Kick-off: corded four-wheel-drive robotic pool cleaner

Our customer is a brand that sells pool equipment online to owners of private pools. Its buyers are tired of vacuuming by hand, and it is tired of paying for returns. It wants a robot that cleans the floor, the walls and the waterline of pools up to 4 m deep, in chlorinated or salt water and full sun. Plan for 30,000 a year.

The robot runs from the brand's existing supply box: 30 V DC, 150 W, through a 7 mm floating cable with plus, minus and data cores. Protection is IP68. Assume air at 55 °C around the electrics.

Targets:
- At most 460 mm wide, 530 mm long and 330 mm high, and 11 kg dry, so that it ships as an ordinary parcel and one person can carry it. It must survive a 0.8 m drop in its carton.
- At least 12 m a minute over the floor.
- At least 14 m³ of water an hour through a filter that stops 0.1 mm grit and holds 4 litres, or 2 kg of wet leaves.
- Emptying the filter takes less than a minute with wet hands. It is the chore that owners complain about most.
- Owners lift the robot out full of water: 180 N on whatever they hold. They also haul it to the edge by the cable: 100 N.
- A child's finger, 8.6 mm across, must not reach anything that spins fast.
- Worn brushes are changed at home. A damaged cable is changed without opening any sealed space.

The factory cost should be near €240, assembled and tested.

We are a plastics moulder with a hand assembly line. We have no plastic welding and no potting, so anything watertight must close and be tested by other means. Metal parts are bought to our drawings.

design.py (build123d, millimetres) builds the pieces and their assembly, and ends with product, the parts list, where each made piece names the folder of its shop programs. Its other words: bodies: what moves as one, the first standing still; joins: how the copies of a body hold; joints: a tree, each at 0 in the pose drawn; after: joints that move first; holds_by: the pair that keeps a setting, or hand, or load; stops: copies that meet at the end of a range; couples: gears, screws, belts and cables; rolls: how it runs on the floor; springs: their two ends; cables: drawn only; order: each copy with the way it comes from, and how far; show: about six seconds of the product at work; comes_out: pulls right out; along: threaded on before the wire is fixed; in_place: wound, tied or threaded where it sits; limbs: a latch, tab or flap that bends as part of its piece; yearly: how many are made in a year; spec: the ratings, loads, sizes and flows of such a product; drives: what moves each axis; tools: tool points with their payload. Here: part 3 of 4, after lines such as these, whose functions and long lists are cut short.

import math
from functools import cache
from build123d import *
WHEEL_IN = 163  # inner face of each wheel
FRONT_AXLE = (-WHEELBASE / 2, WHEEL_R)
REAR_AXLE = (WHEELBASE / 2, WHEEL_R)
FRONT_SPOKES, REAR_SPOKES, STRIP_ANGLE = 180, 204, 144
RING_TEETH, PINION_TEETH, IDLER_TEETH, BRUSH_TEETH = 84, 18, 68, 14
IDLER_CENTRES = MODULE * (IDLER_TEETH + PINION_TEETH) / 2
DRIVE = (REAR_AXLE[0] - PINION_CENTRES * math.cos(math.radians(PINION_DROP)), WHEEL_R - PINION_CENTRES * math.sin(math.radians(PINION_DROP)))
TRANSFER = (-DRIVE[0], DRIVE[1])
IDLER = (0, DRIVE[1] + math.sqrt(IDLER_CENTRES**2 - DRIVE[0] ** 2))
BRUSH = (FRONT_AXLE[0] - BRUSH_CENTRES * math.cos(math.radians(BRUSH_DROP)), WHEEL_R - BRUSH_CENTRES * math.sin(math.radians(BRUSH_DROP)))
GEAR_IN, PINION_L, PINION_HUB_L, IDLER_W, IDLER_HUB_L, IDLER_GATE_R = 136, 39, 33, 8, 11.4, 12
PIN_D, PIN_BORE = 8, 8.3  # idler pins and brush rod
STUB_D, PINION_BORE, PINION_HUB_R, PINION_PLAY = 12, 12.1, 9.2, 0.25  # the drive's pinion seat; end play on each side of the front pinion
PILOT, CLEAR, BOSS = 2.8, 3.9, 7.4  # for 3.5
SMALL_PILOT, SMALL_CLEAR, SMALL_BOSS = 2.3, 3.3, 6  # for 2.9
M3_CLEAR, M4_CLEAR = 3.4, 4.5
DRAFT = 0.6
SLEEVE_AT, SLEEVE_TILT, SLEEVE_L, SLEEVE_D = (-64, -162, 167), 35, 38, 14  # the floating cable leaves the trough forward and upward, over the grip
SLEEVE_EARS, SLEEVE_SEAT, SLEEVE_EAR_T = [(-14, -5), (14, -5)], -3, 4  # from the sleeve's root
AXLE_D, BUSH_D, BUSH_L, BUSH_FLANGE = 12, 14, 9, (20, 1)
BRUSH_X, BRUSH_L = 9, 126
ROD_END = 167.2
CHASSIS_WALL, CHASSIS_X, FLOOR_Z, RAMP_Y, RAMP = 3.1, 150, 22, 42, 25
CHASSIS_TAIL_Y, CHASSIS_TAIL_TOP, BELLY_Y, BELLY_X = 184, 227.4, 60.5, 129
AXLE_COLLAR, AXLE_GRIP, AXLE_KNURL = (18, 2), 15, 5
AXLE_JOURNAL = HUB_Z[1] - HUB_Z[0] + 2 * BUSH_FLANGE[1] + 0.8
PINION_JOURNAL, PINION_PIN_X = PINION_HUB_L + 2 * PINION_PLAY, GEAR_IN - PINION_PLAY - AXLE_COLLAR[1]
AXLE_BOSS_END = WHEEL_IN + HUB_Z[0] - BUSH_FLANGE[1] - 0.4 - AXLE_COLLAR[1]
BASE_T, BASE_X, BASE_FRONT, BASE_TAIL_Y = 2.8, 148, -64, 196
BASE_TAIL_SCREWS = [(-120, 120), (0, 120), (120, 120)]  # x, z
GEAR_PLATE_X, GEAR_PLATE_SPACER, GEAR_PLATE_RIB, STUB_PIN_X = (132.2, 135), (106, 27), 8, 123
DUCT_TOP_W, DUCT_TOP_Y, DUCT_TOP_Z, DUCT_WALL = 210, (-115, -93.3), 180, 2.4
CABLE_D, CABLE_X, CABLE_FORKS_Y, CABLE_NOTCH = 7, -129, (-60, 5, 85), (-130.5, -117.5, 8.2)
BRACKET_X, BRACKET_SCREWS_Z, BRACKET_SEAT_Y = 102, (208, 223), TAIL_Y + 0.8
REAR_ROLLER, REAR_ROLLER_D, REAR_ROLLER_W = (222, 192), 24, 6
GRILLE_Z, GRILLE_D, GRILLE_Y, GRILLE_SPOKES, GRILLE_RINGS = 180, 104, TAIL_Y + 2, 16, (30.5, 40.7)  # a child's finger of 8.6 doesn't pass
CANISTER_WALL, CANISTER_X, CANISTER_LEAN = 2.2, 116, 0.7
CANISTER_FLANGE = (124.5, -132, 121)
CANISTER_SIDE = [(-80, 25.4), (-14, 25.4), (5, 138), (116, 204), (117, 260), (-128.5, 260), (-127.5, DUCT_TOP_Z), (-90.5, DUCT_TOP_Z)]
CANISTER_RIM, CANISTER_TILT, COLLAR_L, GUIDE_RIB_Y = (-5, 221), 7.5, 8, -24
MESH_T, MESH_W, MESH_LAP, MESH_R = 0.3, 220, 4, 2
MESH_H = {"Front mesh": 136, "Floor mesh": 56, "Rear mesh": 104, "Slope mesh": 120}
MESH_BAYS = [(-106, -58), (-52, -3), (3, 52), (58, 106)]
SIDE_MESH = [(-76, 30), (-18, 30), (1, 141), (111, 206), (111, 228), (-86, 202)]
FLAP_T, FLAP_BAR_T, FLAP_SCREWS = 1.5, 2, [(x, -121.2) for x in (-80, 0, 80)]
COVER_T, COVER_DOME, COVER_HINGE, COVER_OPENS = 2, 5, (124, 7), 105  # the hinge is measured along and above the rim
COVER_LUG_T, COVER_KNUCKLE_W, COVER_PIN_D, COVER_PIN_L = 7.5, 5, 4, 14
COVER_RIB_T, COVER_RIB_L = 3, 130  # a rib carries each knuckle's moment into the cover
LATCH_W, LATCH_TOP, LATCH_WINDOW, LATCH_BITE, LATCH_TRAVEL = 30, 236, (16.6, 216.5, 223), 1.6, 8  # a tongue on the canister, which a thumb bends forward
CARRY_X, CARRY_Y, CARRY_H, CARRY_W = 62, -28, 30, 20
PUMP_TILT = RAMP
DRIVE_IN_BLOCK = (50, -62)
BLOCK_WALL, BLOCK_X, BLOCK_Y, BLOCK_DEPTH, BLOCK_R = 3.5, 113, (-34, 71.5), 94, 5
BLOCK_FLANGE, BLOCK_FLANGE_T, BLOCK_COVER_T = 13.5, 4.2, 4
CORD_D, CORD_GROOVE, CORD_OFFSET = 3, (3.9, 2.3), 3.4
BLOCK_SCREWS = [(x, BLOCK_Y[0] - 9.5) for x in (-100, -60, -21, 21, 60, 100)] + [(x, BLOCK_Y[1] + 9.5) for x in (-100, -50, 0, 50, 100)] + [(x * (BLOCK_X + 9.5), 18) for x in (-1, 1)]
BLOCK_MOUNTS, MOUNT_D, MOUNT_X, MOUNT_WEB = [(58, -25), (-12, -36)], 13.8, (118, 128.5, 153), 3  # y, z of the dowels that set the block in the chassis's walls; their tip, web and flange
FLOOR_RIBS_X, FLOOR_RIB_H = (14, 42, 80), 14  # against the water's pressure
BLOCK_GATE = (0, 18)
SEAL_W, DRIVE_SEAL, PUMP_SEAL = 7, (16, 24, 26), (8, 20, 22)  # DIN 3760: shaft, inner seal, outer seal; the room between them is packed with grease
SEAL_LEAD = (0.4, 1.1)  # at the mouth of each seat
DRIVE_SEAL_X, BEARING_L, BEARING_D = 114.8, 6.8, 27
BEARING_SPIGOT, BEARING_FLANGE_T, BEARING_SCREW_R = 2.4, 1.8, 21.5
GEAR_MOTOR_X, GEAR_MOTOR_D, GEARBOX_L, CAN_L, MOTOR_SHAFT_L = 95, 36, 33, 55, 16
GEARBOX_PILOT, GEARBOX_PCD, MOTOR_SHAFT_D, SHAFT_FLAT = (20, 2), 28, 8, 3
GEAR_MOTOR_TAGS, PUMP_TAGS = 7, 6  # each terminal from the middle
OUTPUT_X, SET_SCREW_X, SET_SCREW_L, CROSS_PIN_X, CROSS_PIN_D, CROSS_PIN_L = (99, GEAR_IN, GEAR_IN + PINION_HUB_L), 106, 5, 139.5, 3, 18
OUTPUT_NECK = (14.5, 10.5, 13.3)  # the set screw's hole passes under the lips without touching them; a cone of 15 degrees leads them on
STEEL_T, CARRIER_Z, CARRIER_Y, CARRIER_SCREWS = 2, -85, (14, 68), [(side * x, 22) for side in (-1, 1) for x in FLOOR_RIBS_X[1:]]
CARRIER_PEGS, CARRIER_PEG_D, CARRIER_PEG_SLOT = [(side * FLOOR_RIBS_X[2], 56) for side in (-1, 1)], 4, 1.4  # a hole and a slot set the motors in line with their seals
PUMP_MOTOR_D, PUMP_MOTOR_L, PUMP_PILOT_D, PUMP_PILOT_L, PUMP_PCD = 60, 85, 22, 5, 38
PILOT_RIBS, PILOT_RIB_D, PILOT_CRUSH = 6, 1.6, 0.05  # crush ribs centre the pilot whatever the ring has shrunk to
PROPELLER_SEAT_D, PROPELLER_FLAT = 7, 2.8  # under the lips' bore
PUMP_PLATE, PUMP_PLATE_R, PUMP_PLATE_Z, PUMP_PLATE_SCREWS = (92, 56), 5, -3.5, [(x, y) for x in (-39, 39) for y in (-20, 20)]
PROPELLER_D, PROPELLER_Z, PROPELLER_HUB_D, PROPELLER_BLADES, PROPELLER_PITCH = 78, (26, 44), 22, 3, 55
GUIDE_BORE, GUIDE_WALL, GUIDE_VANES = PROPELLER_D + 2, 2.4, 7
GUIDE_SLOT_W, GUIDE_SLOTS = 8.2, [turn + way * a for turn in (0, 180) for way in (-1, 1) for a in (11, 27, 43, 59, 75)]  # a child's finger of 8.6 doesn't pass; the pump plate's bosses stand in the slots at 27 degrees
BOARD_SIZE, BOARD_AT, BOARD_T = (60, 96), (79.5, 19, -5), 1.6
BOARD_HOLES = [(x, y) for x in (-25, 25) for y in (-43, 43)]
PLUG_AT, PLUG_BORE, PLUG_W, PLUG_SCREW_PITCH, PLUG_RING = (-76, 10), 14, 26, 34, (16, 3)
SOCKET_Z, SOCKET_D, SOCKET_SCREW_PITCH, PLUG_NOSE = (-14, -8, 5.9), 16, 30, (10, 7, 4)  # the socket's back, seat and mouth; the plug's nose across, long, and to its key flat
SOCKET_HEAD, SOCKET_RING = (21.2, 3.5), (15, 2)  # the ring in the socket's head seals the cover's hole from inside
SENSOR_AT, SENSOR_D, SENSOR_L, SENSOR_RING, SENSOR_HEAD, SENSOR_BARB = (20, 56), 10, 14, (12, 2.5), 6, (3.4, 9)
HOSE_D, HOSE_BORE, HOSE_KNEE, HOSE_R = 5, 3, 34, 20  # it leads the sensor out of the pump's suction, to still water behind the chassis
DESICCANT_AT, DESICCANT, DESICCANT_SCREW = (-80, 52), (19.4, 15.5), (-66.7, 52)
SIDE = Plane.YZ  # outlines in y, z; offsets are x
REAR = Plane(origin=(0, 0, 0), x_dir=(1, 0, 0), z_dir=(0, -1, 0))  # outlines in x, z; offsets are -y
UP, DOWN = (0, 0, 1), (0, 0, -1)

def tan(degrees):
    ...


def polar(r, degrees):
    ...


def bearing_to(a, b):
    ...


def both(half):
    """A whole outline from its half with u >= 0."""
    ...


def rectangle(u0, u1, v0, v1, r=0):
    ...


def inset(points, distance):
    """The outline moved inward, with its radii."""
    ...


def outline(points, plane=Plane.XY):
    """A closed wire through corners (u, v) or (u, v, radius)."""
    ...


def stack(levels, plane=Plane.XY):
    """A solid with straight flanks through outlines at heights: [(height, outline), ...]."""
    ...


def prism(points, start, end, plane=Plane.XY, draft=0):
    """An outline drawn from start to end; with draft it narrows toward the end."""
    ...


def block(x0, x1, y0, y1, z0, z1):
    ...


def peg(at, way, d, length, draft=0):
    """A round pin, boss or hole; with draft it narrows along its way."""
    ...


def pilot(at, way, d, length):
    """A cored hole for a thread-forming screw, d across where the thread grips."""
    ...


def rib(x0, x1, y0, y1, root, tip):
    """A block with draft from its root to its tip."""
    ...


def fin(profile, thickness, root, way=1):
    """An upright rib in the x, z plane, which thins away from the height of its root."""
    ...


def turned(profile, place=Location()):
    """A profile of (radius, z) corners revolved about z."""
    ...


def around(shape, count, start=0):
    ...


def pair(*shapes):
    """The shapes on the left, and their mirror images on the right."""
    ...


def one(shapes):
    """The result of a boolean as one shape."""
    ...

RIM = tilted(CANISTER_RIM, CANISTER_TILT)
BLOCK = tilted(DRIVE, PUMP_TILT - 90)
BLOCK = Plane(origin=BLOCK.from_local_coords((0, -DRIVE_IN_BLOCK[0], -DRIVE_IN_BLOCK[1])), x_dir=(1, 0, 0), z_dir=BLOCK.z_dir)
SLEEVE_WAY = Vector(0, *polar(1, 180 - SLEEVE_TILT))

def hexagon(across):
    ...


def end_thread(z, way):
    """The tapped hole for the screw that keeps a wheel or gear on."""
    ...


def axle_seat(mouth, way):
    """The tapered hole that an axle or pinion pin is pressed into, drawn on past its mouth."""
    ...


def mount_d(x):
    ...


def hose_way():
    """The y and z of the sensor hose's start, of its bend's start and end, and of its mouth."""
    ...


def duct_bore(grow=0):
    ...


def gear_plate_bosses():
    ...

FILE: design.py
def make_gear_plate():
    """x runs from the idler's pin to the front pinion's, z outward from its inner face."""
    t, (u, v) = GEAR_PLATE_X[1] - GEAR_PLATE_X[0], GEAR_PLATE_SPACER
    plan = [(-12, -12, 9), (IDLER_CENTRES - 6, -v - 8, 10), (u + 8, -v - 8, 8), (u + 8, v + 8, 8), (IDLER_CENTRES - 6, v + 8, 10), (-12, 12, 9)]
    inward, seat, reach = (x - GEAR_PLATE_X[0] for x in (STUB_PIN_X, PINION_PIN_X, CHASSIS_X - CHASSIS_WALL))
    with BuildPart() as plate:
        add(prism(plan, 0, t))
        add(prism(plan, 0, -GEAR_PLATE_RIB, draft=1).cut(prism(inset(plan, 2.2), 0, -GEAR_PLATE_RIB - 1, draft=-1)))
        add([rib(0, u + 7, -1.1, 1.1, 0, -GEAR_PLATE_RIB), rib(IDLER_CENTRES - 1.1, IDLER_CENTRES + 1.1, -v - 7, v + 7, 0, -GEAR_PLATE_RIB)])
        add([peg((0, 0, 0), DOWN, 15, -inward, DRAFT), peg((0, 0, 0), UP, 14, GEAR_IN - 0.2 - GEAR_PLATE_X[0]), peg((IDLER_CENTRES, 0, 0), DOWN, AXLE_D + 7, AXLE_GRIP - seat, DRAFT)])
        add([peg((*p, 0), UP, BOSS + 0.4, reach, DRAFT) for p in gear_plate_bosses()])
        add([pilot((*p, reach), DOWN, PILOT, reach - 1.5) for p in gear_plate_bosses()], mode=Mode.SUBTRACT)
        add([axle_seat((IDLER_CENTRES, 0, seat), UP), peg((IDLER_CENTRES, 0, seat), UP, AXLE_COLLAR[0] + 0.4, t)], mode=Mode.SUBTRACT)
        Hole(PIN_D / 2 - 0.04)
    return plate.part


# ---------------------------------------------------------------- tail

BRACKET_T, BRACKET_PIN_D = 2.5, 4
BRACKET_REACH = REAR_ROLLER[0] - BRACKET_SEAT_Y


def make_roller_bracket():
    """y is up from the roller's axis and z rearward from the body."""
    gap = REAR_ROLLER_W / 2 + 0.4
    cheek = [(-7, 1), (11, 1), (6, BRACKET_REACH + 5.5, 5.5), (-5.5, BRACKET_REACH + 5.5, 5.5)]
    with BuildPart() as bracket:
        add(prism(rectangle(-9, 9, -10, BRACKET_SCREWS_Z[1] - REAR_ROLLER[1] + 7, 7), 0, BRACKET_T))
        add(pair(one(prism(cheek, 0, 10, SIDE) & prism([(gap - 0.15, 0), (gap + 3.6, 0), (gap + 3, 26), (gap + 0.1, 26)], -20, 20, REAR))))
        add(pair(fin([(4, 1), (34, 1), (34, 4.5), (4, 15)], 2.4, 0).rotate(Axis.Z, 90).translate((gap + 2, 0, 0))))  # ribs past the screws
        add(peg((-10, 0, BRACKET_REACH), (1, 0, 0), BRACKET_PIN_D - 0.06, 20), mode=Mode.SUBTRACT)
        with Locations(*[(0, z - REAR_ROLLER[1]) for z in BRACKET_SCREWS_Z]):
            Hole(CLEAR / 2)
    return bracket.part


def make_rear_roller():
    r, w, bore = REAR_ROLLER_D / 2, REAR_ROLLER_W / 2, BRACKET_PIN_D / 2 + 0.15
    half = [(bore, w), (bore + 2.2, w), (bore + 2.4, 1.2), (r - 3, 1.2), (r - 2.8, w - 0.3), (r, w - 0.3, 2.4)]
    with BuildPart() as roller:
        add(turned(half + [(u, -z, *c) for u, z, *c in half[::-1]]))
    return roller.part


GRILLE_DEPTH = GRILLE_Y - CHASSIS_TAIL_Y
GRILLE_CATCH_Z = -3.4


def grille_tab():
    return prism(rectangle(-6, 6, BASE_TAIL_SCREWS[1][1] - GRILLE_Z - 5.5, 1 - GRILLE_D / 2, 3), BASE_TAIL_Y - CHASSIS_TAIL_Y, BASE_TAIL_Y - CHASSIS_TAIL_Y + BRACKET_T)


def grille_slots():
    """They free each catch from the ring."""
    return [rib(GRILLE_D / 2 - 3, GRILLE_D / 2 + 1, y, y + 1.7, -1, GRILLE_DEPTH - 5.5) for y in (-5.7, 4)]


def make_grille():
    """y is up and z rearward from the chassis."""
    r, top = GRILLE_D / 2, GRILLE_DEPTH
    spoke = lambda depth: prism([(-0.9, top), (0.9, top), (0.9 - depth * tan(DRAFT), top - depth), (depth * tan(DRAFT) - 0.9, top - depth)], 7, r - 1.2, SIDE)
    catch = [(r - 1.95, 0.5), (r - 1.85, GRILLE_CATCH_Z - 4), (r - 0.8, GRILLE_CATCH_Z - 4), (r + 0.65, GRILLE_CATCH_Z - 0.5), (r + 0.65, GRILLE_CATCH_Z), (r - 0.1, GRILLE_CATCH_Z), (r - 0.15, 0.5)]
    with BuildPart() as grille:
        add(turned([(r - 2, 0), (r, 0), (r - 0.2, top, 1), (r - 2.2, top)]))
        add([turned([(0, top), (9, top), (8.9, top - 5), (7, top - 5), (6.9, top - 2.2), (0, top - 2.2)]), *(turned([(u - 0.9, top), (u + 0.9, top), (u + 0.8, top - 5), (u - 0.8, top - 5)]) for u in GRILLE_RINGS)])
        add(around(spoke(5), GRILLE_SPOKES))
        add([*pair(one(spoke(top) & rib(36, r - 6, -2, 2, top, 0))), grille_tab()])  # two deep spokes hold the flow guide in
        add(pair(*grille_slots()), mode=Mode.SUBTRACT)
        add(pair(one(prism(catch, -5, 5, REAR) & rib(0, 60, -4, 4, 0.5, -9))))
        with Locations((0, BASE_TAIL_SCREWS[1][1] - GRILLE_Z)):
            Hole(CLEAR / 2)
    return grille.part


# ---------------------------------------------------------------- canister


def canister_x(z, depth=0):
    return CANISTER_X - depth + (z - CANISTER_SIDE[0][1]) * tan(CANISTER_LEAN)


def canister_skin(depth=0):
    return one(prism(inset(CANISTER_SIDE, depth), -130, 130, SIDE) & prism(both([(canister_x(0, depth), 0), (canister_x(270, depth), 270)]), -140, 140, REAR))


def rim_layer(low, high):
    return prism(rectangle(-150, 150, -170, 170), low, high, RIM)


def rim_z(y):
    return CANISTER_RIM[1] + (y - CANISTER_RIM[0]) * tan(CANISTER_TILT)


def rim_plan():
    x, y0, y1 = CANISTER_FLANGE
    return rectangle(-x, x, y0, y1, 5)


def mesh_planes():
    """The outer face of each mesh, which lies flush in the inside of its wall, with z into the canister."""
    inside = inset(CANISTER_SIDE, CANISTER_WALL - MESH_T)
    planes = {}
    for name, k in (("Front mesh", -1), ("Floor mesh", 0), ("Rear mesh", 1), ("Slope mesh", 2)):
        (y0, z0, _), (y1, z1, _) = inside[k], inside[k + 1]
        planes[name] = Plane(origin=(0, (y0 + y1) / 2, (z0 + z1) / 2), x_dir=(1, 0, 0), z_dir=(0, z0 - z1, y1 - y0))
    return planes


def side_mesh_plane(side):
    """x along the robot, y up the wall, z toward the robot's left."""
    return Plane(origin=(side * canister_x(0, CANISTER_WALL), 0, 0), x_dir=(0, 1, 0), z_dir=(1, 0, -side * tan(CANISTER_LEAN)))


def mesh_places():
    """Each mesh's name and place."""
    sides = [side_mesh_plane(side).location * Pos(0, 0, -MESH_T * (side < 0)) for side in (-1, 1)]
    return [(name, plane.location) for name, plane in mesh_planes().items()] + [("Side mesh", place) for place in sides]


def placed_meshes():
    """They lie on the mould's core, and the frame is moulded over their edges."""
    return [(make_side_mesh() if name == "Side mesh" else make_mesh(name)).moved(place) for name, place in mesh_places()]

def canister_windows(name, reach=7):
    """The openings in one wall, each drawn out along the way that its tool leaves."""
    if name == "Side mesh":
        whole = prism(inset(SIDE_MESH, MESH_LAP), canister_x(0, CANISTER_WALL) - 0.5, CANISTER_X + reach, SIDE)
        return whole.cut(*[block(100, 200, y - 3, y + 3, 0, 260) for y in (-42, 22)]).solids()
    way = Vector({"Front mesh": (0, -1, 0), "Rear mesh": (0, 1, 0)}.get(name, DOWN))
    h = MESH_H[name] / 2 - MESH_LAP
    return [Solid.extrude(Face(outline(rectangle(x0, x1, -h, h, 3), mesh_planes()[name])).translate(way * -0.5), way * reach) for x0, x1 in MESH_BAYS]


def flap_pilots():
    return [pilot((x, y, DUCT_TOP_Z + CANISTER_WALL), DOWN, SMALL_PILOT, 7) for x, y in FLAP_SCREWS]


COVER_AXIS = RIM.from_local_coords((0, *COVER_HINGE))
LATCH_ROOT = rim_z(CANISTER_FLANGE[1])


def open_cover(reach):
    """The y and z of a point on top of the open cover, so far from the hinge."""
    spot = COVER_AXIS + Vector(0, -reach, COVER_T - COVER_HINGE[1]).rotate(Axis.X, CANISTER_TILT - COVER_OPENS)
    return spot.Y, spot.Z


def cover_pin_hole(d):
    return peg(COVER_AXIS + Vector(CANISTER_FLANGE[0] - COVER_PIN_L - 1, 0, 0), (1, 0, 0), d, 60)


def latch_tongue(depth=CANISTER_WALL):
    """The y and z of its face so far behind its front; the top flares forward, as a lead-in and for the thumb."""
    y = CANISTER_FLANGE[1] + depth
    return [(y, LATCH_ROOT - 1), (y - 0.3, LATCH_TOP - 8), (y - 2.2, LATCH_TOP)]


def latch_window(reach=4):
    width, low, high = LATCH_WINDOW
    return prism(rectangle(-width / 2, width / 2, low, high), -CANISTER_FLANGE[1] - 3, reach - CANISTER_FLANGE[1], REAR)


def make_canister():
    x, meshes = CANISTER_FLANGE[0], placed_meshes()
    back, (foot, top) = COVER_AXIS.Y + 5.5, (open_cover(s) for s in (-9, 12))
    lug = prism([foot, (foot[0], foot[1] - 9), (back, foot[1] - 9), (back - 0.4, top[1], 1.5), top], 100, 130, SIDE) & rib(x - COVER_LUG_T, x, 100, 130, rim_z(back) - 5, 270)
    hollow = rib(x - COVER_LUG_T + CANISTER_WALL, x - CANISTER_WALL, top[0] + 1.4, back - CANISTER_WALL - 0.2, top[1] + 0.1, rim_z(back) - 0.5)
    tongue = prism(latch_tongue(0) + latch_tongue()[::-1], -20, 20, SIDE) & rib(-LATCH_W / 2, LATCH_W / 2, -140, -120, LATCH_ROOT - 1, LATCH_TOP + 1)
    x1, y0 = DUCT_TOP_W / 2 + DUCT_WALL + 3.1, DUCT_TOP_Y[0] - DUCT_WALL - 2.4
    collar = prism([(-x1, y0, 8), (x1, y0, 8), (x1, CANISTER_SIDE[-1][0] + 1.2), (-x1, CANISTER_SIDE[-1][0] + 1.2)], DUCT_TOP_Z, DUCT_TOP_Z - COLLAR_L, draft=DRAFT).cut(duct_bore(DUCT_WALL + 0.3))
    with BuildPart() as canister:
        add(canister_skin() & rim_layer(-250, 0))
        add([one(prism(rim_plan(), 190, 250) & rim_layer(-CANISTER_WALL, 0)), *pair(one(one(lug) & rim_layer(-CANISTER_WALL, 30))), one(tongue)])  # the open cover leans on the lugs
        add([canister_skin(CANISTER_WALL), *pair(hollow, cover_pin_hole(COVER_PIN_D - 0.06)), latch_window()], mode=Mode.SUBTRACT)
        add([one(collar), *(peg((u, v, DUCT_TOP_Z), DOWN, SMALL_BOSS, 6.5, DRAFT) for u, v in FLAP_SCREWS)])  # the collar slips over the duct
        add(prism(rectangle(-DUCT_TOP_W / 2, DUCT_TOP_W / 2, *DUCT_TOP_Y, 4), DUCT_TOP_Z - 1, DUCT_TOP_Z + 4), mode=Mode.SUBTRACT)  # inlet
        add([*pair(*canister_windows("Side mesh")), *(w for name in MESH_H for w in canister_windows(name)), *flap_pilots()], mode=Mode.SUBTRACT)
        add(meshes, mode=Mode.SUBTRACT)
    return canister.part


def make_mesh(name):
    with BuildPart() as mesh:
        with BuildSketch():
            RectangleRounded(MESH_W, MESH_H[name], MESH_R)
        extrude(amount=MESH_T)
    return mesh.part


def make_side_mesh():
    with BuildPart() as mesh:
        add(prism([(y, z, MESH_R) for y, z in SIDE_MESH], 0, MESH_T))
    return mesh.part


FLAP_SIZE = (DUCT_TOP_W + 10, -3.8, DUCT_TOP_Y[1] - FLAP_SCREWS[0][1] + 3)  # width, and both edges from its screws


def make_flap(size=FLAP_SIZE, screws=FLAP_SCREWS):
    """The canister's flap lifts with the flow; the drain's is sucked shut, and falls open out of the water."""
    w, y0, y1 = size
    with BuildPart() as flap:
        add(prism(rectangle(-w / 2, w / 2, y0, y1, 2), 0, FLAP_T))
        with Locations(*[(x, 0) for x, _ in screws]):
            Hole(SMALL_CLEAR / 2)
    return flap.part


def make_flap_bar(size=FLAP_SIZE, screws=FLAP_SCREWS):
    w, y0, _ = size
    with BuildPart() as bar:
        add(prism(rectangle(-w / 2, w / 2, y0, -y0, 2), 0, FLAP_BAR_T))
        with Locations(*[(x, 0) for x, _ in screws]):
            Hole(SMALL_CLEAR / 2)
    return bar.part


def cover_dome(depth=0):
    plan = rectangle(-106, 106, -108, 106, 10)
    return stack([(-depth, inset(plan, depth * 0.5)), (COVER_T + COVER_DOME - depth, inset(plan, 8 + depth * 0.5))], RIM)


def carry_screws():
    return [(x, CARRY_Y) for x in (10 - CARRY_X, CARRY_X - 10)]


def keeper_face(z):
    """The front of the cover's keeper, which leans the way that the cover lifts."""
    return CANISTER_FLANGE[1] + CANISTER_WALL + 0.3 + (LATCH_WINDOW[2] - z) * tan(CANISTER_TILT)


def keeper_barb():
    """Its top rises toward its tip, so that a pull on the handle draws the tongue in."""
    top, tip = LATCH_WINDOW[2] - 0.15, latch_tongue()[1][0] - LATCH_BITE
    return [(keeper_face(top) + 1, top - 0.4), (tip, top), (tip, top - 0.9), (keeper_face(top - 5.5), top - 5.5), (keeper_face(top - 5.5) + 1, top - 5.5)]


def make_canister_cover():
    x, inside = CANISTER_FLANGE[0] - COVER_LUG_T - 0.3, canister_x(205, CANISTER_WALL + 0.4)
    seat = rectangle(-inside, inside, CANISTER_SIDE[6][0] + CANISTER_WALL + 0.7, CANISTER_SIDE[3][0] - CANISTER_WALL - 0.2, 3)
    lip = prism(seat, 190, 250).cut(prism(inset(seat, 1.6), 190, 250)) & rim_layer(-3, 1)
    (y, z), r, low, high = (COVER_AXIS.Y, COVER_AXIS.Z), COVER_PIN_D / 2 + 2.4, LATCH_ROOT - 2, LATCH_WINDOW[2] - 0.6
    knuckle = prism([(y - r - 6, z - 10), (y + 0.5, z - 10), (y + 0.5, z - r), (y + r, z - 1, 2), (y + r - 0.1, z + r, 3), (y - r + 1, z + r, 3)], 100, 130, SIDE) & rib(x - COVER_KNUCKLE_W, x, 100, 130, z - 10, z + 10)
    start = y - COVER_RIB_L
    brace = fin([(start, rim_z(start)), (y - 1, rim_z(y - 1)), (y - 1, z + r - 0.4), (y - 22, z + r - 0.4), (start, rim_z(start) + COVER_T + 1)], COVER_RIB_T, z - r)
    knuckle = one(knuckle).fuse(brace.rotate(Axis.Z, 90).translate((x - 2, 0, 0)))
    wall = lambda foot, head: [(keeper_face(low), low), (keeper_face(low) + foot, low), (keeper_face(high) + head, high), (keeper_face(high), high)]
    keeper = [prism(wall(COVER_T + 0.4, COVER_T), -20, 20, SIDE) & rib(-LATCH_W / 2 + 3, LATCH_W / 2 - 3, -140, -110, low, high + 1)]
    keeper += pair(one(prism(wall(13, COVER_T), 0, 20, SIDE) & rib(6, 7.8, -140, -110, low, high + 1)))
    with BuildPart() as cover:
        add([one(prism(rim_plan(), 190, 250) & rim_layer(0, COVER_T)), cover_dome(), one(lip)])
        add([cover_dome(COVER_T), block(-130, 130, y + 0.5, 130, 220, 260), *pair(block(x, 130, y - 7, 130, 220, 260))], mode=Mode.SUBTRACT)
        add(block(-LATCH_W / 2 - 0.6, LATCH_W / 2 + 0.6, -140, keeper_face(LATCH_ROOT + 1.5), 190, 220), mode=Mode.SUBTRACT)  # the tongue stands here
        add([one(one(part) & rim_layer(0.2, 30)) for part in (*keeper, *pair(one(knuckle)))])
        add(prism(keeper_barb(), 0.4 - LATCH_WINDOW[0] / 2, LATCH_WINDOW[0] / 2 - 0.4, SIDE))
        add(pair(cover_pin_hole(COVER_PIN_D + 0.25)), mode=Mode.SUBTRACT)
        add([peg(RIM.from_local_coords((*p, COVER_DOME + 1)) - Vector(0, 0, 4), UP, CLEAR + 0.3, 8) for p in carry_screws()], mode=Mode.SUBTRACT)
    return cover.part


def carry_arch(depth=0):
    arch = prism(inset(both([(CARRY_X, -10), (CARRY_X - 6, CARRY_H, 16)]), depth), -20, 20, REAR)
    return one(arch & prism(inset(both([(CARRY_W / 2 + 0.4, -10), (CARRY_W / 2 - 1, CARRY_H + 0.5, 5)]), depth), -70, 70, SIDE))


def carry_gap(grow=0):
    return prism(inset(both([(CARRY_X - 17, 0), (CARRY_X - 22, CARRY_H - 9, 10)]), -grow), -40, 40, REAR).fuse(block(-90, 90, -40, 40, -30, grow))


def make_canister_handle():
    with BuildPart() as handle:
        add(carry_arch())
        add(carry_arch(2).cut(*[peg((x, 0, 0), UP, BOSS - 0.6, CARRY_H, -DRAFT) for x, _ in carry_screws()]), mode=Mode.SUBTRACT)
        add([carry_gap(), *(pilot((x, 0, 0), UP, PILOT, 21) for x, _ in carry_screws())], mode=Mode.SUBTRACT)
    return handle.part


# ---------------------------------------------------------------- motor block

BLOCK_FLOOR = rectangle(-BLOCK_X, BLOCK_X, *BLOCK_Y, BLOCK_R)
BLOCK_MOUTH = inset(BLOCK_FLOOR, -BLOCK_DEPTH * tan(DRAFT))
SEAL_BOSS_END = DRIVE_SEAL_X + 2 * SEAL_W + BEARING_SPIGOT


def block_room(grow=0, top=0):
    return stack([(-BLOCK_DEPTH - grow, inset(BLOCK_FLOOR, -grow)), (top, inset(BLOCK_MOUTH, -grow))])


def bearing_screws():
    y, z = DRIVE_IN_BLOCK
    return [(y, z + way * BEARING_SCREW_R) for way in (-1, 1)]


def stepped_seat(bores, ends):
    """Bores one above the other from z = 0, drawn on past the last end; each has a lead-in at its mouth."""
    flare, length = SEAL_LEAD
    profile = [(0, 0)]
    for d, start, end in zip(bores, (0, *ends), ends):
        profile += [(d / 2, start), (d / 2, end - length), (d / 2 + flare, end)]
    return turned(profile + [(profile[-1][0], ends[-1] + 15), (0, ends[-1] + 15)])


def drive_bores():
    """The shaft's way, a step for each lip seal and one for the bearing, and the holes for its screws."""
    seats = stepped_seat([d - 0.05 for d in (*DRIVE_SEAL[1:], BEARING_D)], (SEAL_W, 2 * SEAL_W, 2 * SEAL_W + BEARING_SPIGOT))
    way = peg((BLOCK_X - 1, *DRIVE_IN_BLOCK), (1, 0, 0), DRIVE_SEAL[0] + 1.5, 30)
    return [way, seats.moved(Pos(DRIVE_SEAL_X, *DRIVE_IN_BLOCK) * SIDE.location), *(pilot((SEAL_BOSS_END, *p), (-1, 0, 0), SMALL_PILOT, 14) for p in bearing_screws())]


def mount_socket():
    """A ring that takes a dowel, round the boss for its screw; z runs outward from the dowel's tip."""
    length, r = MOUNT_X[1] - MOUNT_X[0], MOUNT_D / 2 + 0.05
    lean = length * tan(DRAFT)
    section = [(0, -3), (r + 2.8, -3), (r + 2.6, length), (r + lean + 0.5, length), (r + lean, length - 0.8), (r, -0.4), (BOSS / 2, -0.4), (BOSS / 2 - lean, length), (0, length)]
    return one(turned(section).cut(pilot((0, 0, length), DOWN, PILOT, length + 0.5)))


def make_block_dowel():
    """It goes through the chassis's wall into the motor housing; z runs outward from its tip."""
    web, flange = (x - MOUNT_X[0] for x in MOUNT_X[1:])
    r, neck, bore, end = MOUNT_D / 2, mount_d(MOUNT_X[2]) / 2, BOSS / 2 + 0.3, flange + 2.5
    section = [(bore + 0.15, 0), (r - 0.5, 0), (r + tan(DRAFT), 1), (neck, flange), (neck + 2.5, flange), (neck + 2.5, end), (bore + 0.5, end), (bore + 0.2, web + MOUNT_WEB)]
    with BuildPart() as dowel:
        add(turned(section + [(CLEAR / 2, web + MOUNT_WEB), (CLEAR / 2, web), (bore, web)]))
    return dowel.part


def make_motor_housing():
    width, depth = CORD_GROOVE
    groove = prism(inset(BLOCK_MOUTH, -CORD_OFFSET - width / 2), -depth, 0).cut(prism(inset(BLOCK_MOUTH, width / 2 - CORD_OFFSET), -depth, 0))
    (y0, y1), floor = BLOCK_Y, -BLOCK_DEPTH - BLOCK_WALL
    arch = [(y0, floor + 1), (y0, floor - 1.5), (y0 + 32, floor - FLOOR_RIB_H), (y1 - 32, floor - FLOOR_RIB_H), (y1, floor - 1.5), (y1, floor + 1)]
    r = CARRIER_PEG_D / 2
    carrier_peg = [(0, -BLOCK_DEPTH), (r + 0.3, -BLOCK_DEPTH), (r + 0.2, CARRIER_Z), (r, CARRIER_Z), (r, CARRIER_Z + STEEL_T), (r - 0.6, CARRIER_Z + STEEL_T + 1), (0, CARRIER_Z + STEEL_T + 1)]
    rim = inset(BLOCK_FLOOR, -BLOCK_FLANGE)
    flange = stack([(-BLOCK_FLANGE_T, inset(BLOCK_FLOOR, -BLOCK_WALL)), (0.3 - BLOCK_FLANGE_T, rim), (0, rim)])
    with BuildPart() as housing:
        add([block_room(BLOCK_WALL), flange])
        add([peg((x, y, -1), DOWN, BOSS - 0.4, 12, DRAFT) for x, y in BLOCK_SCREWS])
        add(pair(peg((BLOCK_X + 2, *DRIVE_IN_BLOCK), (1, 0, 0), BEARING_D + 5.4, SEAL_BOSS_END - BLOCK_X - 2, DRAFT), *(mount_socket().moved(Pos(MOUNT_X[0], *p) * SIDE.location) for p in BLOCK_MOUNTS)))
        add(pair(*[fin(arch, 2.6, floor, -1).rotate(Axis.Z, 90).translate((x, 0, 0)) for x in FLOOR_RIBS_X]))
        add(peg((*BLOCK_GATE, floor), DOWN, 5.4, FLOOR_RIB_H, DRAFT))  # the stump of the sprue
        add(pair(*[peg((BLOCK_X + 2, *p), (1, 0, 0), SMALL_BOSS + 0.3, SEAL_BOSS_END - BLOCK_X - 2, DRAFT) for p in bearing_screws()]))
        add([block_room(), groove], mode=Mode.SUBTRACT)
        add([peg((x, y, -BLOCK_DEPTH), UP, BOSS, BLOCK_DEPTH + CARRIER_Z, DRAFT) for x, y in CARRIER_SCREWS])
        add([prism(rectangle(x - 1.2, x + 1.2, y0 - 1, y1 + 1), -BLOCK_DEPTH, CARRIER_Z, draft=1) for x, _ in CARRIER_SCREWS])  # the carrier lies on these ribs
        add([turned(carrier_peg, Pos(p)) for p in CARRIER_PEGS])
        add([pilot((x, y, CARRIER_Z), DOWN, PILOT, 9) for x, y in CARRIER_SCREWS] + [pilot((x, y, 0), DOWN, PILOT, 11) for x, y in BLOCK_SCREWS], mode=Mode.SUBTRACT)
        add(pair(*drive_bores()), mode=Mode.SUBTRACT)
    return housing.part


def board_screws():
    return [(BOARD_AT[0] + x, BOARD_AT[1] + y) for x, y in BOARD_HOLES]


def plug_screws():
    return [(PLUG_AT[0], PLUG_AT[1] + way * PLUG_SCREW_PITCH / 2) for way in (-1, 1)]


def socket_screws():
    return [(PLUG_AT[0] + way * SOCKET_SCREW_PITCH / 2, PLUG_AT[1]) for way in (-1, 1)]


PLUG_SEAT, PUMP_SEAL_Z = 10, BLOCK_COVER_T


def make_motor_cover():
    t = BLOCK_COVER_T
    spigot = prism(inset(BLOCK_MOUTH, 0.25), 0, -3, draft=3).cut(prism(inset(BLOCK_MOUTH, 2.4), 0, -4))
    r, mouth, rib_r = PUMP_PILOT_D / 2 + 0.35, PUMP_PLATE_Z + 0.3, PILOT_RIB_D / 2
    crush_rib = turned([(0, 0), (rib_r, 0), (rib_r, mouth + 1.4), (rib_r - 0.5, mouth + 0.6), (0, mouth + 0.6)], Pos(PUMP_PILOT_D / 2 - PILOT_CRUSH + rib_r, 0))
    with BuildPart() as cover:
        add([prism(inset(BLOCK_FLOOR, -BLOCK_FLANGE), 0, t), one(spigot), turned(rectangle(DESICCANT[0] / 2 + 0.2, DESICCANT[0] / 2 + 2, -3, 0), Pos(DESICCANT_AT))])
        add(peg((*DESICCANT_SCREW, 0), DOWN, BOSS - 0.5, DESICCANT[1], DRAFT).cut(pilot((*DESICCANT_SCREW, -DESICCANT[1]), UP, PILOT, DESICCANT[1])))
        add([peg((0, 0, t), UP, PUMP_SEAL[2] + 6, 2 * SEAL_W + 0.5, DRAFT), turned(rectangle(GUIDE_BORE / 2 - 2.6, GUIDE_BORE / 2 + 0.05, t, t + 3))])  # seal housing; register for the flow guide
        add([rib(GUIDE_BORE / 2 - 1, GUIDE_BORE / 2 + 1.9, 0.2 - GUIDE_SLOT_W / 2, GUIDE_SLOT_W / 2 - 0.2, t, t + 2.5).rotate(Axis.Z, a) for a in GUIDE_SLOTS])  # lugs that hold the feet of the guide's bars
        add([turned([(r, 0), (r + 2.5, 0), (r + 2.4, mouth), (r + 0.4, mouth), (r, mouth + 0.6)]), *around(crush_rib, PILOT_RIBS)])  # the motor's pilot centres its shaft in the seals
        add([peg((x, y, 0), DOWN, SMALL_BOSS + 0.2, -SOCKET_Z[1], DRAFT).cut(pilot((x, y, SOCKET_Z[1]), UP, SMALL_PILOT, -SOCKET_Z[1])) for x, y in socket_screws()])
        add([block(x - 1.2, x + 1.2, BLOCK_Y[0] - 3, BLOCK_Y[1] + 3, t, t + 3) for x in (-106, -54, 66, 92)])
        add([peg((x, y, PUMP_PLATE_Z), UP, BOSS, 14.5) for x, y in PUMP_PLATE_SCREWS] + [peg((x, y, BOARD_AT[2]), UP, SMALL_BOSS, 11.5) for x, y in board_screws()])
        add([peg((*PLUG_AT, t), UP, PLUG_W, PLUG_SEAT - t, DRAFT), *(peg((x, y, -4), UP, 9, PLUG_SEAT + 4) for x, y in plug_screws())])
        add([pilot((x, y, PUMP_PLATE_Z), UP, PILOT, 12.2) for x, y in PUMP_PLATE_SCREWS] + [pilot((x, y, BOARD_AT[2]), UP, SMALL_PILOT, 9.2) for x, y in board_screws()], mode=Mode.SUBTRACT)
        add([stepped_seat([d - 0.05 for d in PUMP_SEAL[1:]], (SEAL_W, 2 * SEAL_W + 0.5)).translate((0, 0, PUMP_SEAL_Z)), *(pilot((x, y, PLUG_SEAT), DOWN, 3.4, 11.5) for x, y in plug_screws())], mode=Mode.SUBTRACT)
        add(peg((*PLUG_AT, 0), UP, PLUG_W - 4, PLUG_SEAT - t, 1), mode=Mode.SUBTRACT)  # the socket's head seals against the end of this
        add(block(GUIDE_BORE / 2 + 0.1, GUIDE_BORE / 2 + 4, -2.5, 2.5, t - 0.8, t), mode=Mode.SUBTRACT)  # room for the scar of the flow guide's gate
        for spots, d in ((BLOCK_SCREWS, CLEAR), ([(0, 0)], PUMP_SEAL[0] + 1.5), ([PLUG_AT], PLUG_BORE), ([SENSOR_AT], SENSOR_D + 0.3)):
            with Locations(*spots):
                Hole(d / 2)
    return cover.part


CARRIER_BEND_R, CARRIER_EAR, CARRIER_NOTCH, CARRIER_SLOT = 2, (32, 19), 33.5, 9  # inner radius; the ears' front edge, and their height above the shaft
CARRIER_PEG_HOLE = CARRIER_PEG_D + 0.1


def gearbox_screws():
    return [polar(GEARBOX_PCD / 2, 45 + 90 * k) for k in range(4)]


def carrier_web():
    y0, y1 = CARRIER_Y
    return [(CARRIER_NOTCH, CARRIER_NOTCH, 3), (CARRIER_NOTCH, y0, 3), (GEAR_MOTOR_X - 7, y0, 3), (GEAR_MOTOR_X - 7, CARRIER_EAR[0], 2)]


def make_motor_carrier():
    x, r, (y, z) = GEAR_MOTOR_X, CARRIER_BEND_R, DRIVE_IN_BLOCK
    top = z + CARRIER_EAR[1]
    channel = both([(x + STEEL_T, CARRIER_Z, r + STEEL_T), (x + STEEL_T, top)])[::-1]
    with BuildPart() as carrier:
        add(prism(channel, -CARRIER_Y[1], -CARRIER_Y[0], REAR))
        add(prism(both([(x, CARRIER_Z + STEEL_T, r), (x, top + 1)]), -CARRIER_Y[1], -CARRIER_Y[0], REAR), mode=Mode.SUBTRACT)
        add(prism(both(carrier_web() + [(x + 9, CARRIER_EAR[0]), (x + 9, CARRIER_Y[1] + 1)]), CARRIER_Z - 1, 0), mode=Mode.INTERSECT)
        add([peg((-110, y + u, z + v), (1, 0, 0), M3_CLEAR, 220) for u, v in gearbox_screws()] + [peg((-110, y, z), (1, 0, 0), GEARBOX_PILOT[0] + 0.2, 220)], mode=Mode.SUBTRACT)
        add(block(-110, 110, y - CARRIER_SLOT / 2, y + CARRIER_SLOT / 2, z, top), mode=Mode.SUBTRACT)  # the motor's shaft drops in here
        add([peg((u, v, CARRIER_Z), UP, CLEAR + 0.3, STEEL_T) for u, v in CARRIER_SCREWS], mode=Mode.SUBTRACT)
        with BuildSketch(Plane.XY.offset(CARRIER_Z)):
            with Locations(CARRIER_PEGS[0]):
                Circle(CARRIER_PEG_HOLE / 2)
            with Locations(CARRIER_PEGS[1]):
                SlotCenterToCenter(CARRIER_PEG_SLOT, CARRIER_PEG_HOLE)
        extrude(amount=STEEL_T, mode=Mode.SUBTRACT)
    return carrier.part


def pump_screws():
    return [polar(PUMP_PCD / 2, 45 + 90 * k) for k in range(4)]


def make_pump_plate():
    with BuildPart() as plate:
        with BuildSketch():
            RectangleRounded(*PUMP_PLATE, PUMP_PLATE_R)
            Circle(PUMP_PILOT_D / 2 + 0.1, mode=Mode.SUBTRACT)
            with Locations(*pump_screws()):
                Circle(M4_CLEAR / 2, mode=Mode.SUBTRACT)
            with Locations(*PUMP_PLATE_SCREWS):
                Circle(CLEAR / 2, mode=Mode.SUBTRACT)
        extrude(amount=STEEL_T)
    return plate.part


SOCKET_DEPTH, SOCKET_BORE, SOCKET_DRILL = GEAR_MOTOR_X + MOTOR_SHAFT_L - OUTPUT_X[0], MOTOR_SHAFT_D + 0.02, 7.8  # the motor's shaft bottoms on the flat floor
SOCKET_REAMED = SOCKET_DEPTH - 0.6


def make_output_shaft():
    """z runs outward from its socket; the set screw and the cross pin lie along x."""
    big, small, socket, neck = DRIVE_SEAL[0] / 2, STUB_D / 2, SOCKET_BORE / 2, OUTPUT_NECK[0] / 2
    shoulder, end = (x - OUTPUT_X[0] for x in OUTPUT_X[1:])
    with BuildPart() as shaft:
        add(turned([(0, 0), (neck - 0.5, 0), (neck, 0.5), (neck, OUTPUT_NECK[1]), (big, OUTPUT_NECK[2]), (big, shoulder - 0.3), (big - 0.3, shoulder), (small, shoulder, 0.4), (small, end - 0.4), (small - 0.4, end), (0, end)]))
        add([turned([(0, 0), (socket + 0.4, 0), (socket, 0.4), (socket, SOCKET_REAMED), (SOCKET_DRILL / 2, SOCKET_REAMED), (SOCKET_DRILL / 2, SOCKET_DEPTH), (0, SOCKET_DEPTH)]), *end_thread(end, 1)], mode=Mode.SUBTRACT)
        add([peg((0, 0, SET_SCREW_X - OUTPUT_X[0]), (1, 0, 0), 4, 10), peg((-10, 0, CROSS_PIN_X - OUTPUT_X[0]), (1, 0, 0), CROSS_PIN_D - 0.02, 20)], mode=Mode.SUBTRACT)
    return shaft.part


def make_shaft_bearing():
    """It runs in water and keeps the lip seals in."""
    bore, r, seat = DRIVE_SEAL[0] / 2 + 0.1, BEARING_D / 2 - 0.1, BEARING_SPIGOT
    with BuildPart() as bearing:
        with BuildSketch(Plane.XY.offset(seat)):
            Circle(r + 2.5)
            SlotCenterToCenter(2 * BEARING_SCREW_R, BOSS, rotation=90)
            Circle(bore + 1, mode=Mode.SUBTRACT)
            with Locations((0, BEARING_SCREW_R), (0, -BEARING_SCREW_R)):
                Circle(SMALL_CLEAR / 2 + 0.15, mode=Mode.SUBTRACT)
        extrude(amount=BEARING_FLANGE_T)
        add(turned([(r - 2, 0), (r - 0.4, 0), (r, 0.6), (r, seat), (r - 2, seat)]))
        add(turned([(bore + 0.3, 0), (bore + 2, 0), (bore + 2, BEARING_L), (bore + 0.3, BEARING_L), (bore, BEARING_L - 0.3), (bore, 0.3)]))
    return bearing.part


BLADE_SWEEP, PROPELLER_T = 100, 2.2


def blade_section(degrees, inner, outer, low, high):
    """An upright section of a blade; low and high are measured from its middle."""
    z = PROPELLER_Z[0] + 1.4 + PROPELLER_PITCH * degrees / 360
    return outline(rectangle(inner, outer, z + low, z + high), Plane(origin=(0, 0, 0), x_dir=(*polar(1, degrees), 0), z_dir=(*polar(1, degrees - 90), 0)))


def under_blade(outer):
    """What lies under the middle of one blade."""
    return Solid.make_loft([blade_section(BLADE_SWEEP * k / 8, PROPELLER_HUB_D / 2 - 1.2, outer, -25, 0) for k in range(9)])


def make_propeller():
    """Right-hand blades: it turns clockwise, seen from the outlet."""
    (z0, z1), r = PROPELLER_Z, PROPELLER_HUB_D / 2
    reach = [0.72, 0.92, 0.99, 1, 1, 1, 0.995, 0.97, 0.88]  # of the radius, from the leading edge on
    blade = Solid.make_loft([blade_section(BLADE_SWEEP * k / 8, r - 1, PROPELLER_D / 2 * f, -PROPELLER_T / 2, PROPELLER_T / 2) for k, f in enumerate(reach)])
    with BuildPart() as propeller:
        add(peg((0, 0, z0), UP, 2 * r, z1 - z0, DRAFT))
        add(around(one(under_blade(r + 2).cut(peg((0, 0, z1), DOWN, 2 * r - 0.6, 50, DRAFT))), PROPELLER_BLADES), mode=Mode.SUBTRACT)  # under a blade the hub is drafted the other way
        add(around(blade, PROPELLER_BLADES))
        add(turned([(6.4, z0), (r - 2.2, z0), (r - 2.4, z1 - 2.5), (6.6, z1 - 2.5)]), mode=Mode.SUBTRACT)
        add(peg((0, 0, z1 - 2.5), DOWN, PROPELLER_SEAT_D + 0.05, z1 - z0, -DRAFT).cut(rib(PROPELLER_FLAT + 0.02, 9, -9, 9, z1 - 2, z0 - 3)), mode=Mode.SUBTRACT)
        Hole(2.2)
    return propeller.part


GUIDE_MOUTH, GUIDE_VANE_Z = PROPELLER_Z[0], (PROPELLER_Z[1] + 3, PROPELLER_Z[1] + 10.5)


def behind_chassis(offset=0):
    """In the block's frame: all that lies behind the chassis."""
    return block(-80, 80, CHASSIS_TAIL_Y + offset, 300, 60, 300).moved(BLOCK.location.inverse())


def make_flow_guide():
    r, (low, high), lean = GUIDE_BORE / 2, GUIDE_VANE_Z, tan(0.55)
    foot = BLOCK_COVER_T
    tube = turned([(r + (low - foot) * lean, foot), (r + GUIDE_WALL - 0.2, foot), (r + GUIDE_WALL - 0.2 + (110 - foot) * lean, 110), (r + (110 - low) * lean, 110), (r, low)])
    inlet = rib(GUIDE_BORE / 2 - 4, 60, -GUIDE_SLOT_W / 2, GUIDE_SLOT_W / 2, 0, GUIDE_MOUTH)
    vane = prism([(-0.9, low), (0.9, low), (0.7, high), (-0.7, high)], PROPELLER_HUB_D / 2 - 1, r + 1, SIDE)
    with BuildPart() as guide:
        add([tube, peg((0, 0, low), UP, PROPELLER_HUB_D, high - low, 1).cut(peg((0, 0, low), UP, PROPELLER_HUB_D - 4.4, high - low, -1)), *around(vane, GUIDE_VANES, 90)])
        add([behind_chassis(-0.1), *(inlet.rotate(Axis.Z, a) for a in GUIDE_SLOTS)], mode=Mode.SUBTRACT)
    return guide.part


def make_board():
    with BuildPart() as board:
        with BuildSketch():
            RectangleRounded(*BOARD_SIZE, 3)
            with Locations(*BOARD_HOLES):
                Circle(1.6, mode=Mode.SUBTRACT)
        extrude(amount=BOARD_T)
    return board.part


# ---------------------------------------------------------------- bought parts


def make_screw(d, length, head, height, pointed=True):
    """A pan head screw; the shank points to -z."""
    tip = (0.1 * d, 0.8 * d) if pointed else (0.38 * d, 0.12 * d)
    with BuildPart() as screw:
        add(turned([(0, -length), (tip[0], -length), (d / 2, tip[1] - length), (d / 2, 0), (head / 2, 0), (head / 2, height * 0.55), (head * 0.33, height), (0, height)]))
        add(around(block(0, d * 0.5, -d * 0.11, d * 0.11, height * 0.4, height), 4), mode=Mode.SUBTRACT)  # cross recess
    return screw.part


def make_ring(bore, outside, thickness):
    with BuildPart() as ring:
        with BuildSketch():
            Circle(outside / 2)
            Circle(bore / 2, mode=Mode.SUBTRACT)
        extrude(amount=thickness)
    return ring.part


def make_dowel(d, length):
    with BuildPart() as dowel:
        Cylinder(d / 2, length, align=(Align.CENTER, Align.CENTER, Align.MIN))
        chamfer(dowel.edges().filter_by(GeomType.CIRCLE), d / 10)
    return dowel.part


def make_grooved_pin(d, length, start, end):
    with BuildPart() as pin:
        add(make_dowel(d, length))
        add(around(prism([(0.42 * d, 0), (0.55 * d, -0.07 * d), (0.55 * d, 0.07 * d)], start * length, end * length), 3), mode=Mode.SUBTRACT)
    return pin.part


def make_set_screw():
    with BuildPart() as screw:
        add(turned([(0, -SET_SCREW_L), (1.55, -SET_SCREW_L), (2, 0.5 - SET_SCREW_L), (2, 0), (0, 0)]))
        add(prism(hexagon(2), -2, 0), mode=Mode.SUBTRACT)
    return screw.part


def make_bush():
    (flange, t), r = BUSH_FLANGE, BUSH_D / 2
    with BuildPart() as bush:
        add(turned([(AXLE_D / 2 + 0.02, t - BUSH_L), (r - 0.4, t - BUSH_L), (r, t - BUSH_L + 0.8), (r, 0), (flange / 2, 0), (flange / 2, t), (AXLE_D / 2 + 0.02, t)]))
    return bush.part


def make_lip_seal(d, outside):
    """Its open side, with the spring, faces +z."""
    r, h, w = d / 2, (outside - d) / 2, SEAL_W
    ring = [(0.93, 0), (1, 0.1), (1, 0.9), (0.93, 1), (0.76, 1), (0.72, 0.95), (0.72, 0.28)]
    lip = [(0.3, 0.28), (0.25, 0.42), (0.38, 0.6), (0.38, 0.85), (0.3, 0.95), (0.23, 0.95), (0, 0.72), (0.205, 0.28), (0.22, 0)]
    with BuildPart() as seal:
        add(turned([(r + a * h, b * w) for a, b in ring] + [(r + a * w, b * w) for a, b in lip]))
    return seal.part


def make_housing_seal():
    with BuildPart() as seal:
        path = outline(inset(BLOCK_MOUTH, -CORD_OFFSET))
        with BuildSketch(Plane(origin=path.position_at(0), z_dir=path.tangent_at(0))):
            Circle(CORD_D / 2)
        sweep(path=path)
    return seal.part


def make_gear_motor():
    """The gearbox's face lies on z = 0."""
    r, end = GEAR_MOTOR_D / 2, -GEARBOX_L - CAN_L
    with BuildPart() as motor:
        add(turned([(0, end - 2), (5.5, end - 2), (5.5, end), (r - 0.1, end, 1), (r - 0.1, -GEARBOX_L - 1), (r - 0.8, -GEARBOX_L - 1), (r - 0.8, -GEARBOX_L), (r, -GEARBOX_L), (r, 0), (GEARBOX_PILOT[0] / 2, 0), (GEARBOX_PILOT[0] / 2, GEARBOX_PILOT[1]), (0, GEARBOX_PILOT[1])]))
        add([block(9, 12, y - 0.25, y + 0.25, end - 5, end) for y in (-GEAR_MOTOR_TAGS, GEAR_MOTOR_TAGS)])  # terminals
        add([peg((0, 0, -7), UP, MOTOR_SHAFT_D + 0.1, 10), *(peg((x, y, 0), DOWN, 3, 7) for x, y in gearbox_screws())], mode=Mode.SUBTRACT)
    return motor.part


def make_gear_motor_shaft():
    with BuildPart() as shaft:
        add(peg((0, 0, -7), UP, MOTOR_SHAFT_D - 0.02, MOTOR_SHAFT_L + 7))
        chamfer(shaft.edges().group_by(Axis.Z)[-1], 0.8)
        add(block(SHAFT_FLAT, 9, -9, 9, 5, MOTOR_SHAFT_L), mode=Mode.SUBTRACT)
    return shaft.part


PUMP_FACE_Z = PUMP_PLATE_Z - STEEL_T


def make_pump_motor():
    """Its face lies on z = 0."""
    r, end = PUMP_MOTOR_D / 2, -PUMP_MOTOR_L
    with BuildPart() as motor:
        add(turned([(0, end), (r, end, 2), (r, end + 14), (r - 0.6, end + 14), (r - 0.6, -9), (r, -9), (r, 0), (PUMP_PILOT_D / 2, 0), (PUMP_PILOT_D / 2, PUMP_PILOT_L), (0, PUMP_PILOT_L)]))
        add([block(r - 1, r + 5, y - 2.4, y + 2.4, end + 20, end + 20.8) for y in (-PUMP_TAGS, PUMP_TAGS)])  # terminals
        add([peg((0, 0, -12), UP, MOTOR_SHAFT_D + 0.1, 20), *(peg((x, y, 0), DOWN, 4, 8) for x, y in pump_screws())], mode=Mode.SUBTRACT)
    return motor.part


def make_pump_shaft():
    flat, end = PROPELLER_Z[0] - PUMP_FACE_Z, PROPELLER_Z[1] - 2.5 - PUMP_FACE_Z
    r, seat = MOTOR_SHAFT_D / 2, PROPELLER_SEAT_D / 2
    with BuildPart() as shaft:
        add(turned([(0, -12), (r, -12), (r, flat - 3), (seat, flat - 1), (seat, end - 0.5), (seat - 0.5, end), (0, end)]))  # a cone leads the lips on, past the flat
        add([block(PROPELLER_FLAT, 9, -9, 9, flat, end), peg((0, 0, end), DOWN, 4, 9)], mode=Mode.SUBTRACT)
    return shaft.part


PLUG_FLANGE_T, PLUG_CABLE_Z, PLUG_TAIL, SOCKET_EAR_T = 6, 11, 24, 2.5
RING_SQUEEZE = 0.22


def ring_groove(bore, cord):
    """For an O-ring in a face that lies on z = 0."""
    return turned(rectangle(bore / 2 - 0.17 * cord, bore / 2 + 1.17 * cord, 0, cord * (1 - RING_SQUEEZE)))


def plug_nose(top, play=0):
    """The keyed part with the contacts."""
    d, length, flat = PLUG_NOSE
    return one(peg((0, 0, top), DOWN, d + 2 * play, length + play).cut(block(flat + play, d, -d, d, top - 2 * length, top + 1)))


def make_cable_plug():
    """An angled plug; its flange lies on z = 0 and the cable leaves toward -x."""
    with BuildPart() as plug:
        with BuildSketch():
            SlotOverall(PLUG_SCREW_PITCH + 12, PLUG_W, rotation=90)
            with Locations((0, PLUG_SCREW_PITCH / 2), (0, -PLUG_SCREW_PITCH / 2)):
                Circle(2.3, mode=Mode.SUBTRACT)
        extrude(amount=PLUG_FLANGE_T)
        add([peg((0, 0, 0), DOWN, PLUG_BORE - 0.3, PLUG_SEAT - SOCKET_Z[2] - 0.5), plug_nose(SOCKET_Z[2] + 0.5 - PLUG_SEAT), peg((0, 0, 0), UP, 20, PLUG_CABLE_Z + 8, 3), peg((0, 0, PLUG_CABLE_Z), (-1, 0, 0), 14, PLUG_TAIL, 5)])
        add(ring_groove(*PLUG_RING), mode=Mode.SUBTRACT)
    return plug.part


def make_o_ring(bore, cord):
    with BuildPart() as ring:
        Torus((bore + cord) / 2, cord / 2)
    return ring.part

def make_cable_socket():
    """It hangs under the motor cover, is wired before the block is shut, and keeps it shut when the plug is pulled."""
    back, seat, mouth = SOCKET_Z
    with BuildPart() as socket:
        with BuildSketch(Plane.XY.offset(seat)):
            SlotCenterToCenter(SOCKET_SCREW_PITCH, SMALL_BOSS + 2)
            with Locations((SOCKET_SCREW_PITCH / 2, 0), (-SOCKET_SCREW_PITCH / 2, 0)):
                Circle(SMALL_CLEAR / 2, mode=Mode.SUBTRACT)
        extrude(amount=-SOCKET_EAR_T)
        add([peg((0, 0, back), UP, SOCKET_D, mouth - back), peg((0, 0, mouth), DOWN, *SOCKET_HEAD)])
        add([plug_nose(mouth, 0.15), ring_groove(*SOCKET_RING).translate((0, 0, mouth - SOCKET_RING[1] * (1 - RING_SQUEEZE)))], mode=Mode.SUBTRACT)
    return socket.part


def make_cable_sleeve():
    """A hard anchor with two ears, and a soft tapered tail; its root lies on the origin."""
    with BuildPart() as sleeve:
        with BuildSketch(Plane.XY.offset(SLEEVE_SEAT)):
            with Locations((0, SLEEVE_EARS[0][1])):
                SlotCenterToCenter(2 * SLEEVE_EARS[1][0], BOSS + 3)
            with Locations(*SLEEVE_EARS):
                Circle(CLEAR / 2, mode=Mode.SUBTRACT)
        extrude(amount=SLEEVE_EAR_T)
        add(peg((0, 0, 0), SLEEVE_WAY, SLEEVE_D, SLEEVE_L, 2.5))
        add(peg(SLEEVE_WAY * -10, SLEEVE_WAY, CABLE_D, SLEEVE_L + 20), mode=Mode.SUBTRACT)
    return sleeve.part


def make_pressure_sensor():
    """Its head lies on z = 0, in the water, and has a barb for the hose."""
    d, length = SENSOR_BARB
    with BuildPart() as sensor:
        add([prism(hexagon(21), 0, SENSOR_HEAD), peg((0, 0, 0), DOWN, SENSOR_D, SENSOR_L), peg((0, 0, SENSOR_HEAD), UP, d, length)])
        add([ring_groove(*SENSOR_RING), peg((0, 0, SENSOR_HEAD + length), DOWN, d / 2, length + 3)], mode=Mode.SUBTRACT)
    return sensor.part


def make_sensor_hose():
    start, knee, level, mouth = hose_way()
    with BuildPart() as hose:
        with BuildLine(SIDE) as way:
            straight = Line(start, knee)
            TangentArc(knee, level, tangent=straight % 1)
            Line(level, mouth)
        with BuildSketch(Plane(origin=(0, *start), z_dir=BLOCK.z_dir)):
            Circle(HOSE_D / 2)
            Circle(HOSE_BORE / 2, mode=Mode.SUBTRACT)
        sweep(path=way.wire())
    return hose.part


def make_sensor_nut():
    with BuildPart() as nut:
        add(prism(hexagon(16), 0, 5))
        Hole(SENSOR_D / 2)
    return nut.part


def make_desiccant():
    d, length = DESICCANT
    with BuildPart() as capsule:
        Cylinder(d / 2, length, align=(Align.CENTER, Align.CENTER, Align.MAX))
        chamfer(capsule.edges().filter_by(GeomType.CIRCLE), 0.6)
    return capsule.part


# ---------------------------------------------------------------- where the pieces lie

SIDES = {"right": -1, "left": 1}
PUMP_WAY = BLOCK.z_dir


def on_side(side, x, centre, angle=0):
    """A place on a crosswise axis, with z outward."""
    return Plane(origin=(side * x, *centre), x_dir=(0, *polar(1, angle)), z_dir=(side, 0, 0)).location


def on_sides(x, centre, angle=0):
    return [on_side(side, x, centre, angle) for side in SIDES.values()]


def driven(at, way):
    """The place of a screw that is driven along a way."""
    return Plane(origin=at, z_dir=-Vector(way)).location


def in_block(x, y, z, flip=False):
    return BLOCK.location * Pos(x, y, z) * Rot(180 * flip, 0, 0)


def meshing(centre, count, angle, other, other_count):
    """Where a tooth of the other spur gear stands."""
    line = bearing_to(centre, other)
    return line + 180 + (180 - (angle - line) * count) / other_count


def ring_for(axle, pinion, angle, near):
    """The wheel's angle that meshes with its pinion."""
    line, pitch = bearing_to(axle, pinion), 360 / RING_TEETH
    gap = line + (angle - line) * PINION_TEETH / RING_TEETH
    return gap + pitch * round((near - gap) / pitch)


IDLER_ANGLE = meshing(DRIVE, PINION_TEETH, PUMP_TILT, IDLER, IDLER_TEETH)
TRANSFER_ANGLE = meshing(IDLER, IDLER_TEETH, IDLER_ANGLE, TRANSFER, PINION_TEETH)
FRONT_ANGLE = ring_for(FRONT_AXLE, TRANSFER, TRANSFER_ANGLE, FRONT_SPOKES)
REAR_ANGLE = ring_for(REAR_AXLE, DRIVE, PUMP_TILT, REAR_SPOKES)
BRUSH_MESH = bearing_to(FRONT_AXLE, BRUSH) + (FRONT_ANGLE - bearing_to(FRONT_AXLE, BRUSH)) * RING_TEETH / BRUSH_TEETH
BRUSH_GEAR_ANGLE, ROLLER_ANGLE = min(((BRUSH_MESH + 360 * k / BRUSH_TEETH, (BRUSH_MESH + 360 * k / BRUSH_TEETH + 60 * flat) % 360) for k in range(BRUSH_TEETH) for flat in range(6)), key=lambda a: abs(a[1] - STRIP_ANGLE))
WHEELS = [(f"{name} {end} wheel", side, axle, angle) for name, side in SIDES.items() for end, axle, angle in (("front", FRONT_AXLE, FRONT_ANGLE), ("rear", REAR_AXLE, REAR_ANGLE))]
AXLE_END = AXLE_BOSS_END + AXLE_COLLAR[1] + AXLE_JOURNAL
WASHER_T, FLOAT_WASHER_T = 1, 0.8

if __name__ == "__main__":
    wheel_places = [on_side(side, WHEEL_IN, axle, angle) for _, side, axle, angle in WHEELS]
    brush_places = on_sides(BRUSH_X, BRUSH, ROLLER_ANGLE)
    plate_places = on_sides(GEAR_PLATE_X[0], IDLER, bearing_to(IDLER, TRANSFER))
    motor_places = on_sides(GEAR_MOTOR_X, DRIVE, PUMP_TILT)
    bearing_places = on_sides(DRIVE_SEAL_X + 2 * SEAL_W, DRIVE, PUMP_TILT - 90)
    end_places = [on_side(side, AXLE_END, axle) for _, side, axle, _ in WHEELS] + on_sides(ROD_END, BRUSH) + on_sides(OUTPUT_X[2], DRIVE) + on_sides(GEAR_IN + PINION_HUB_L + PINION_PLAY, TRANSFER)
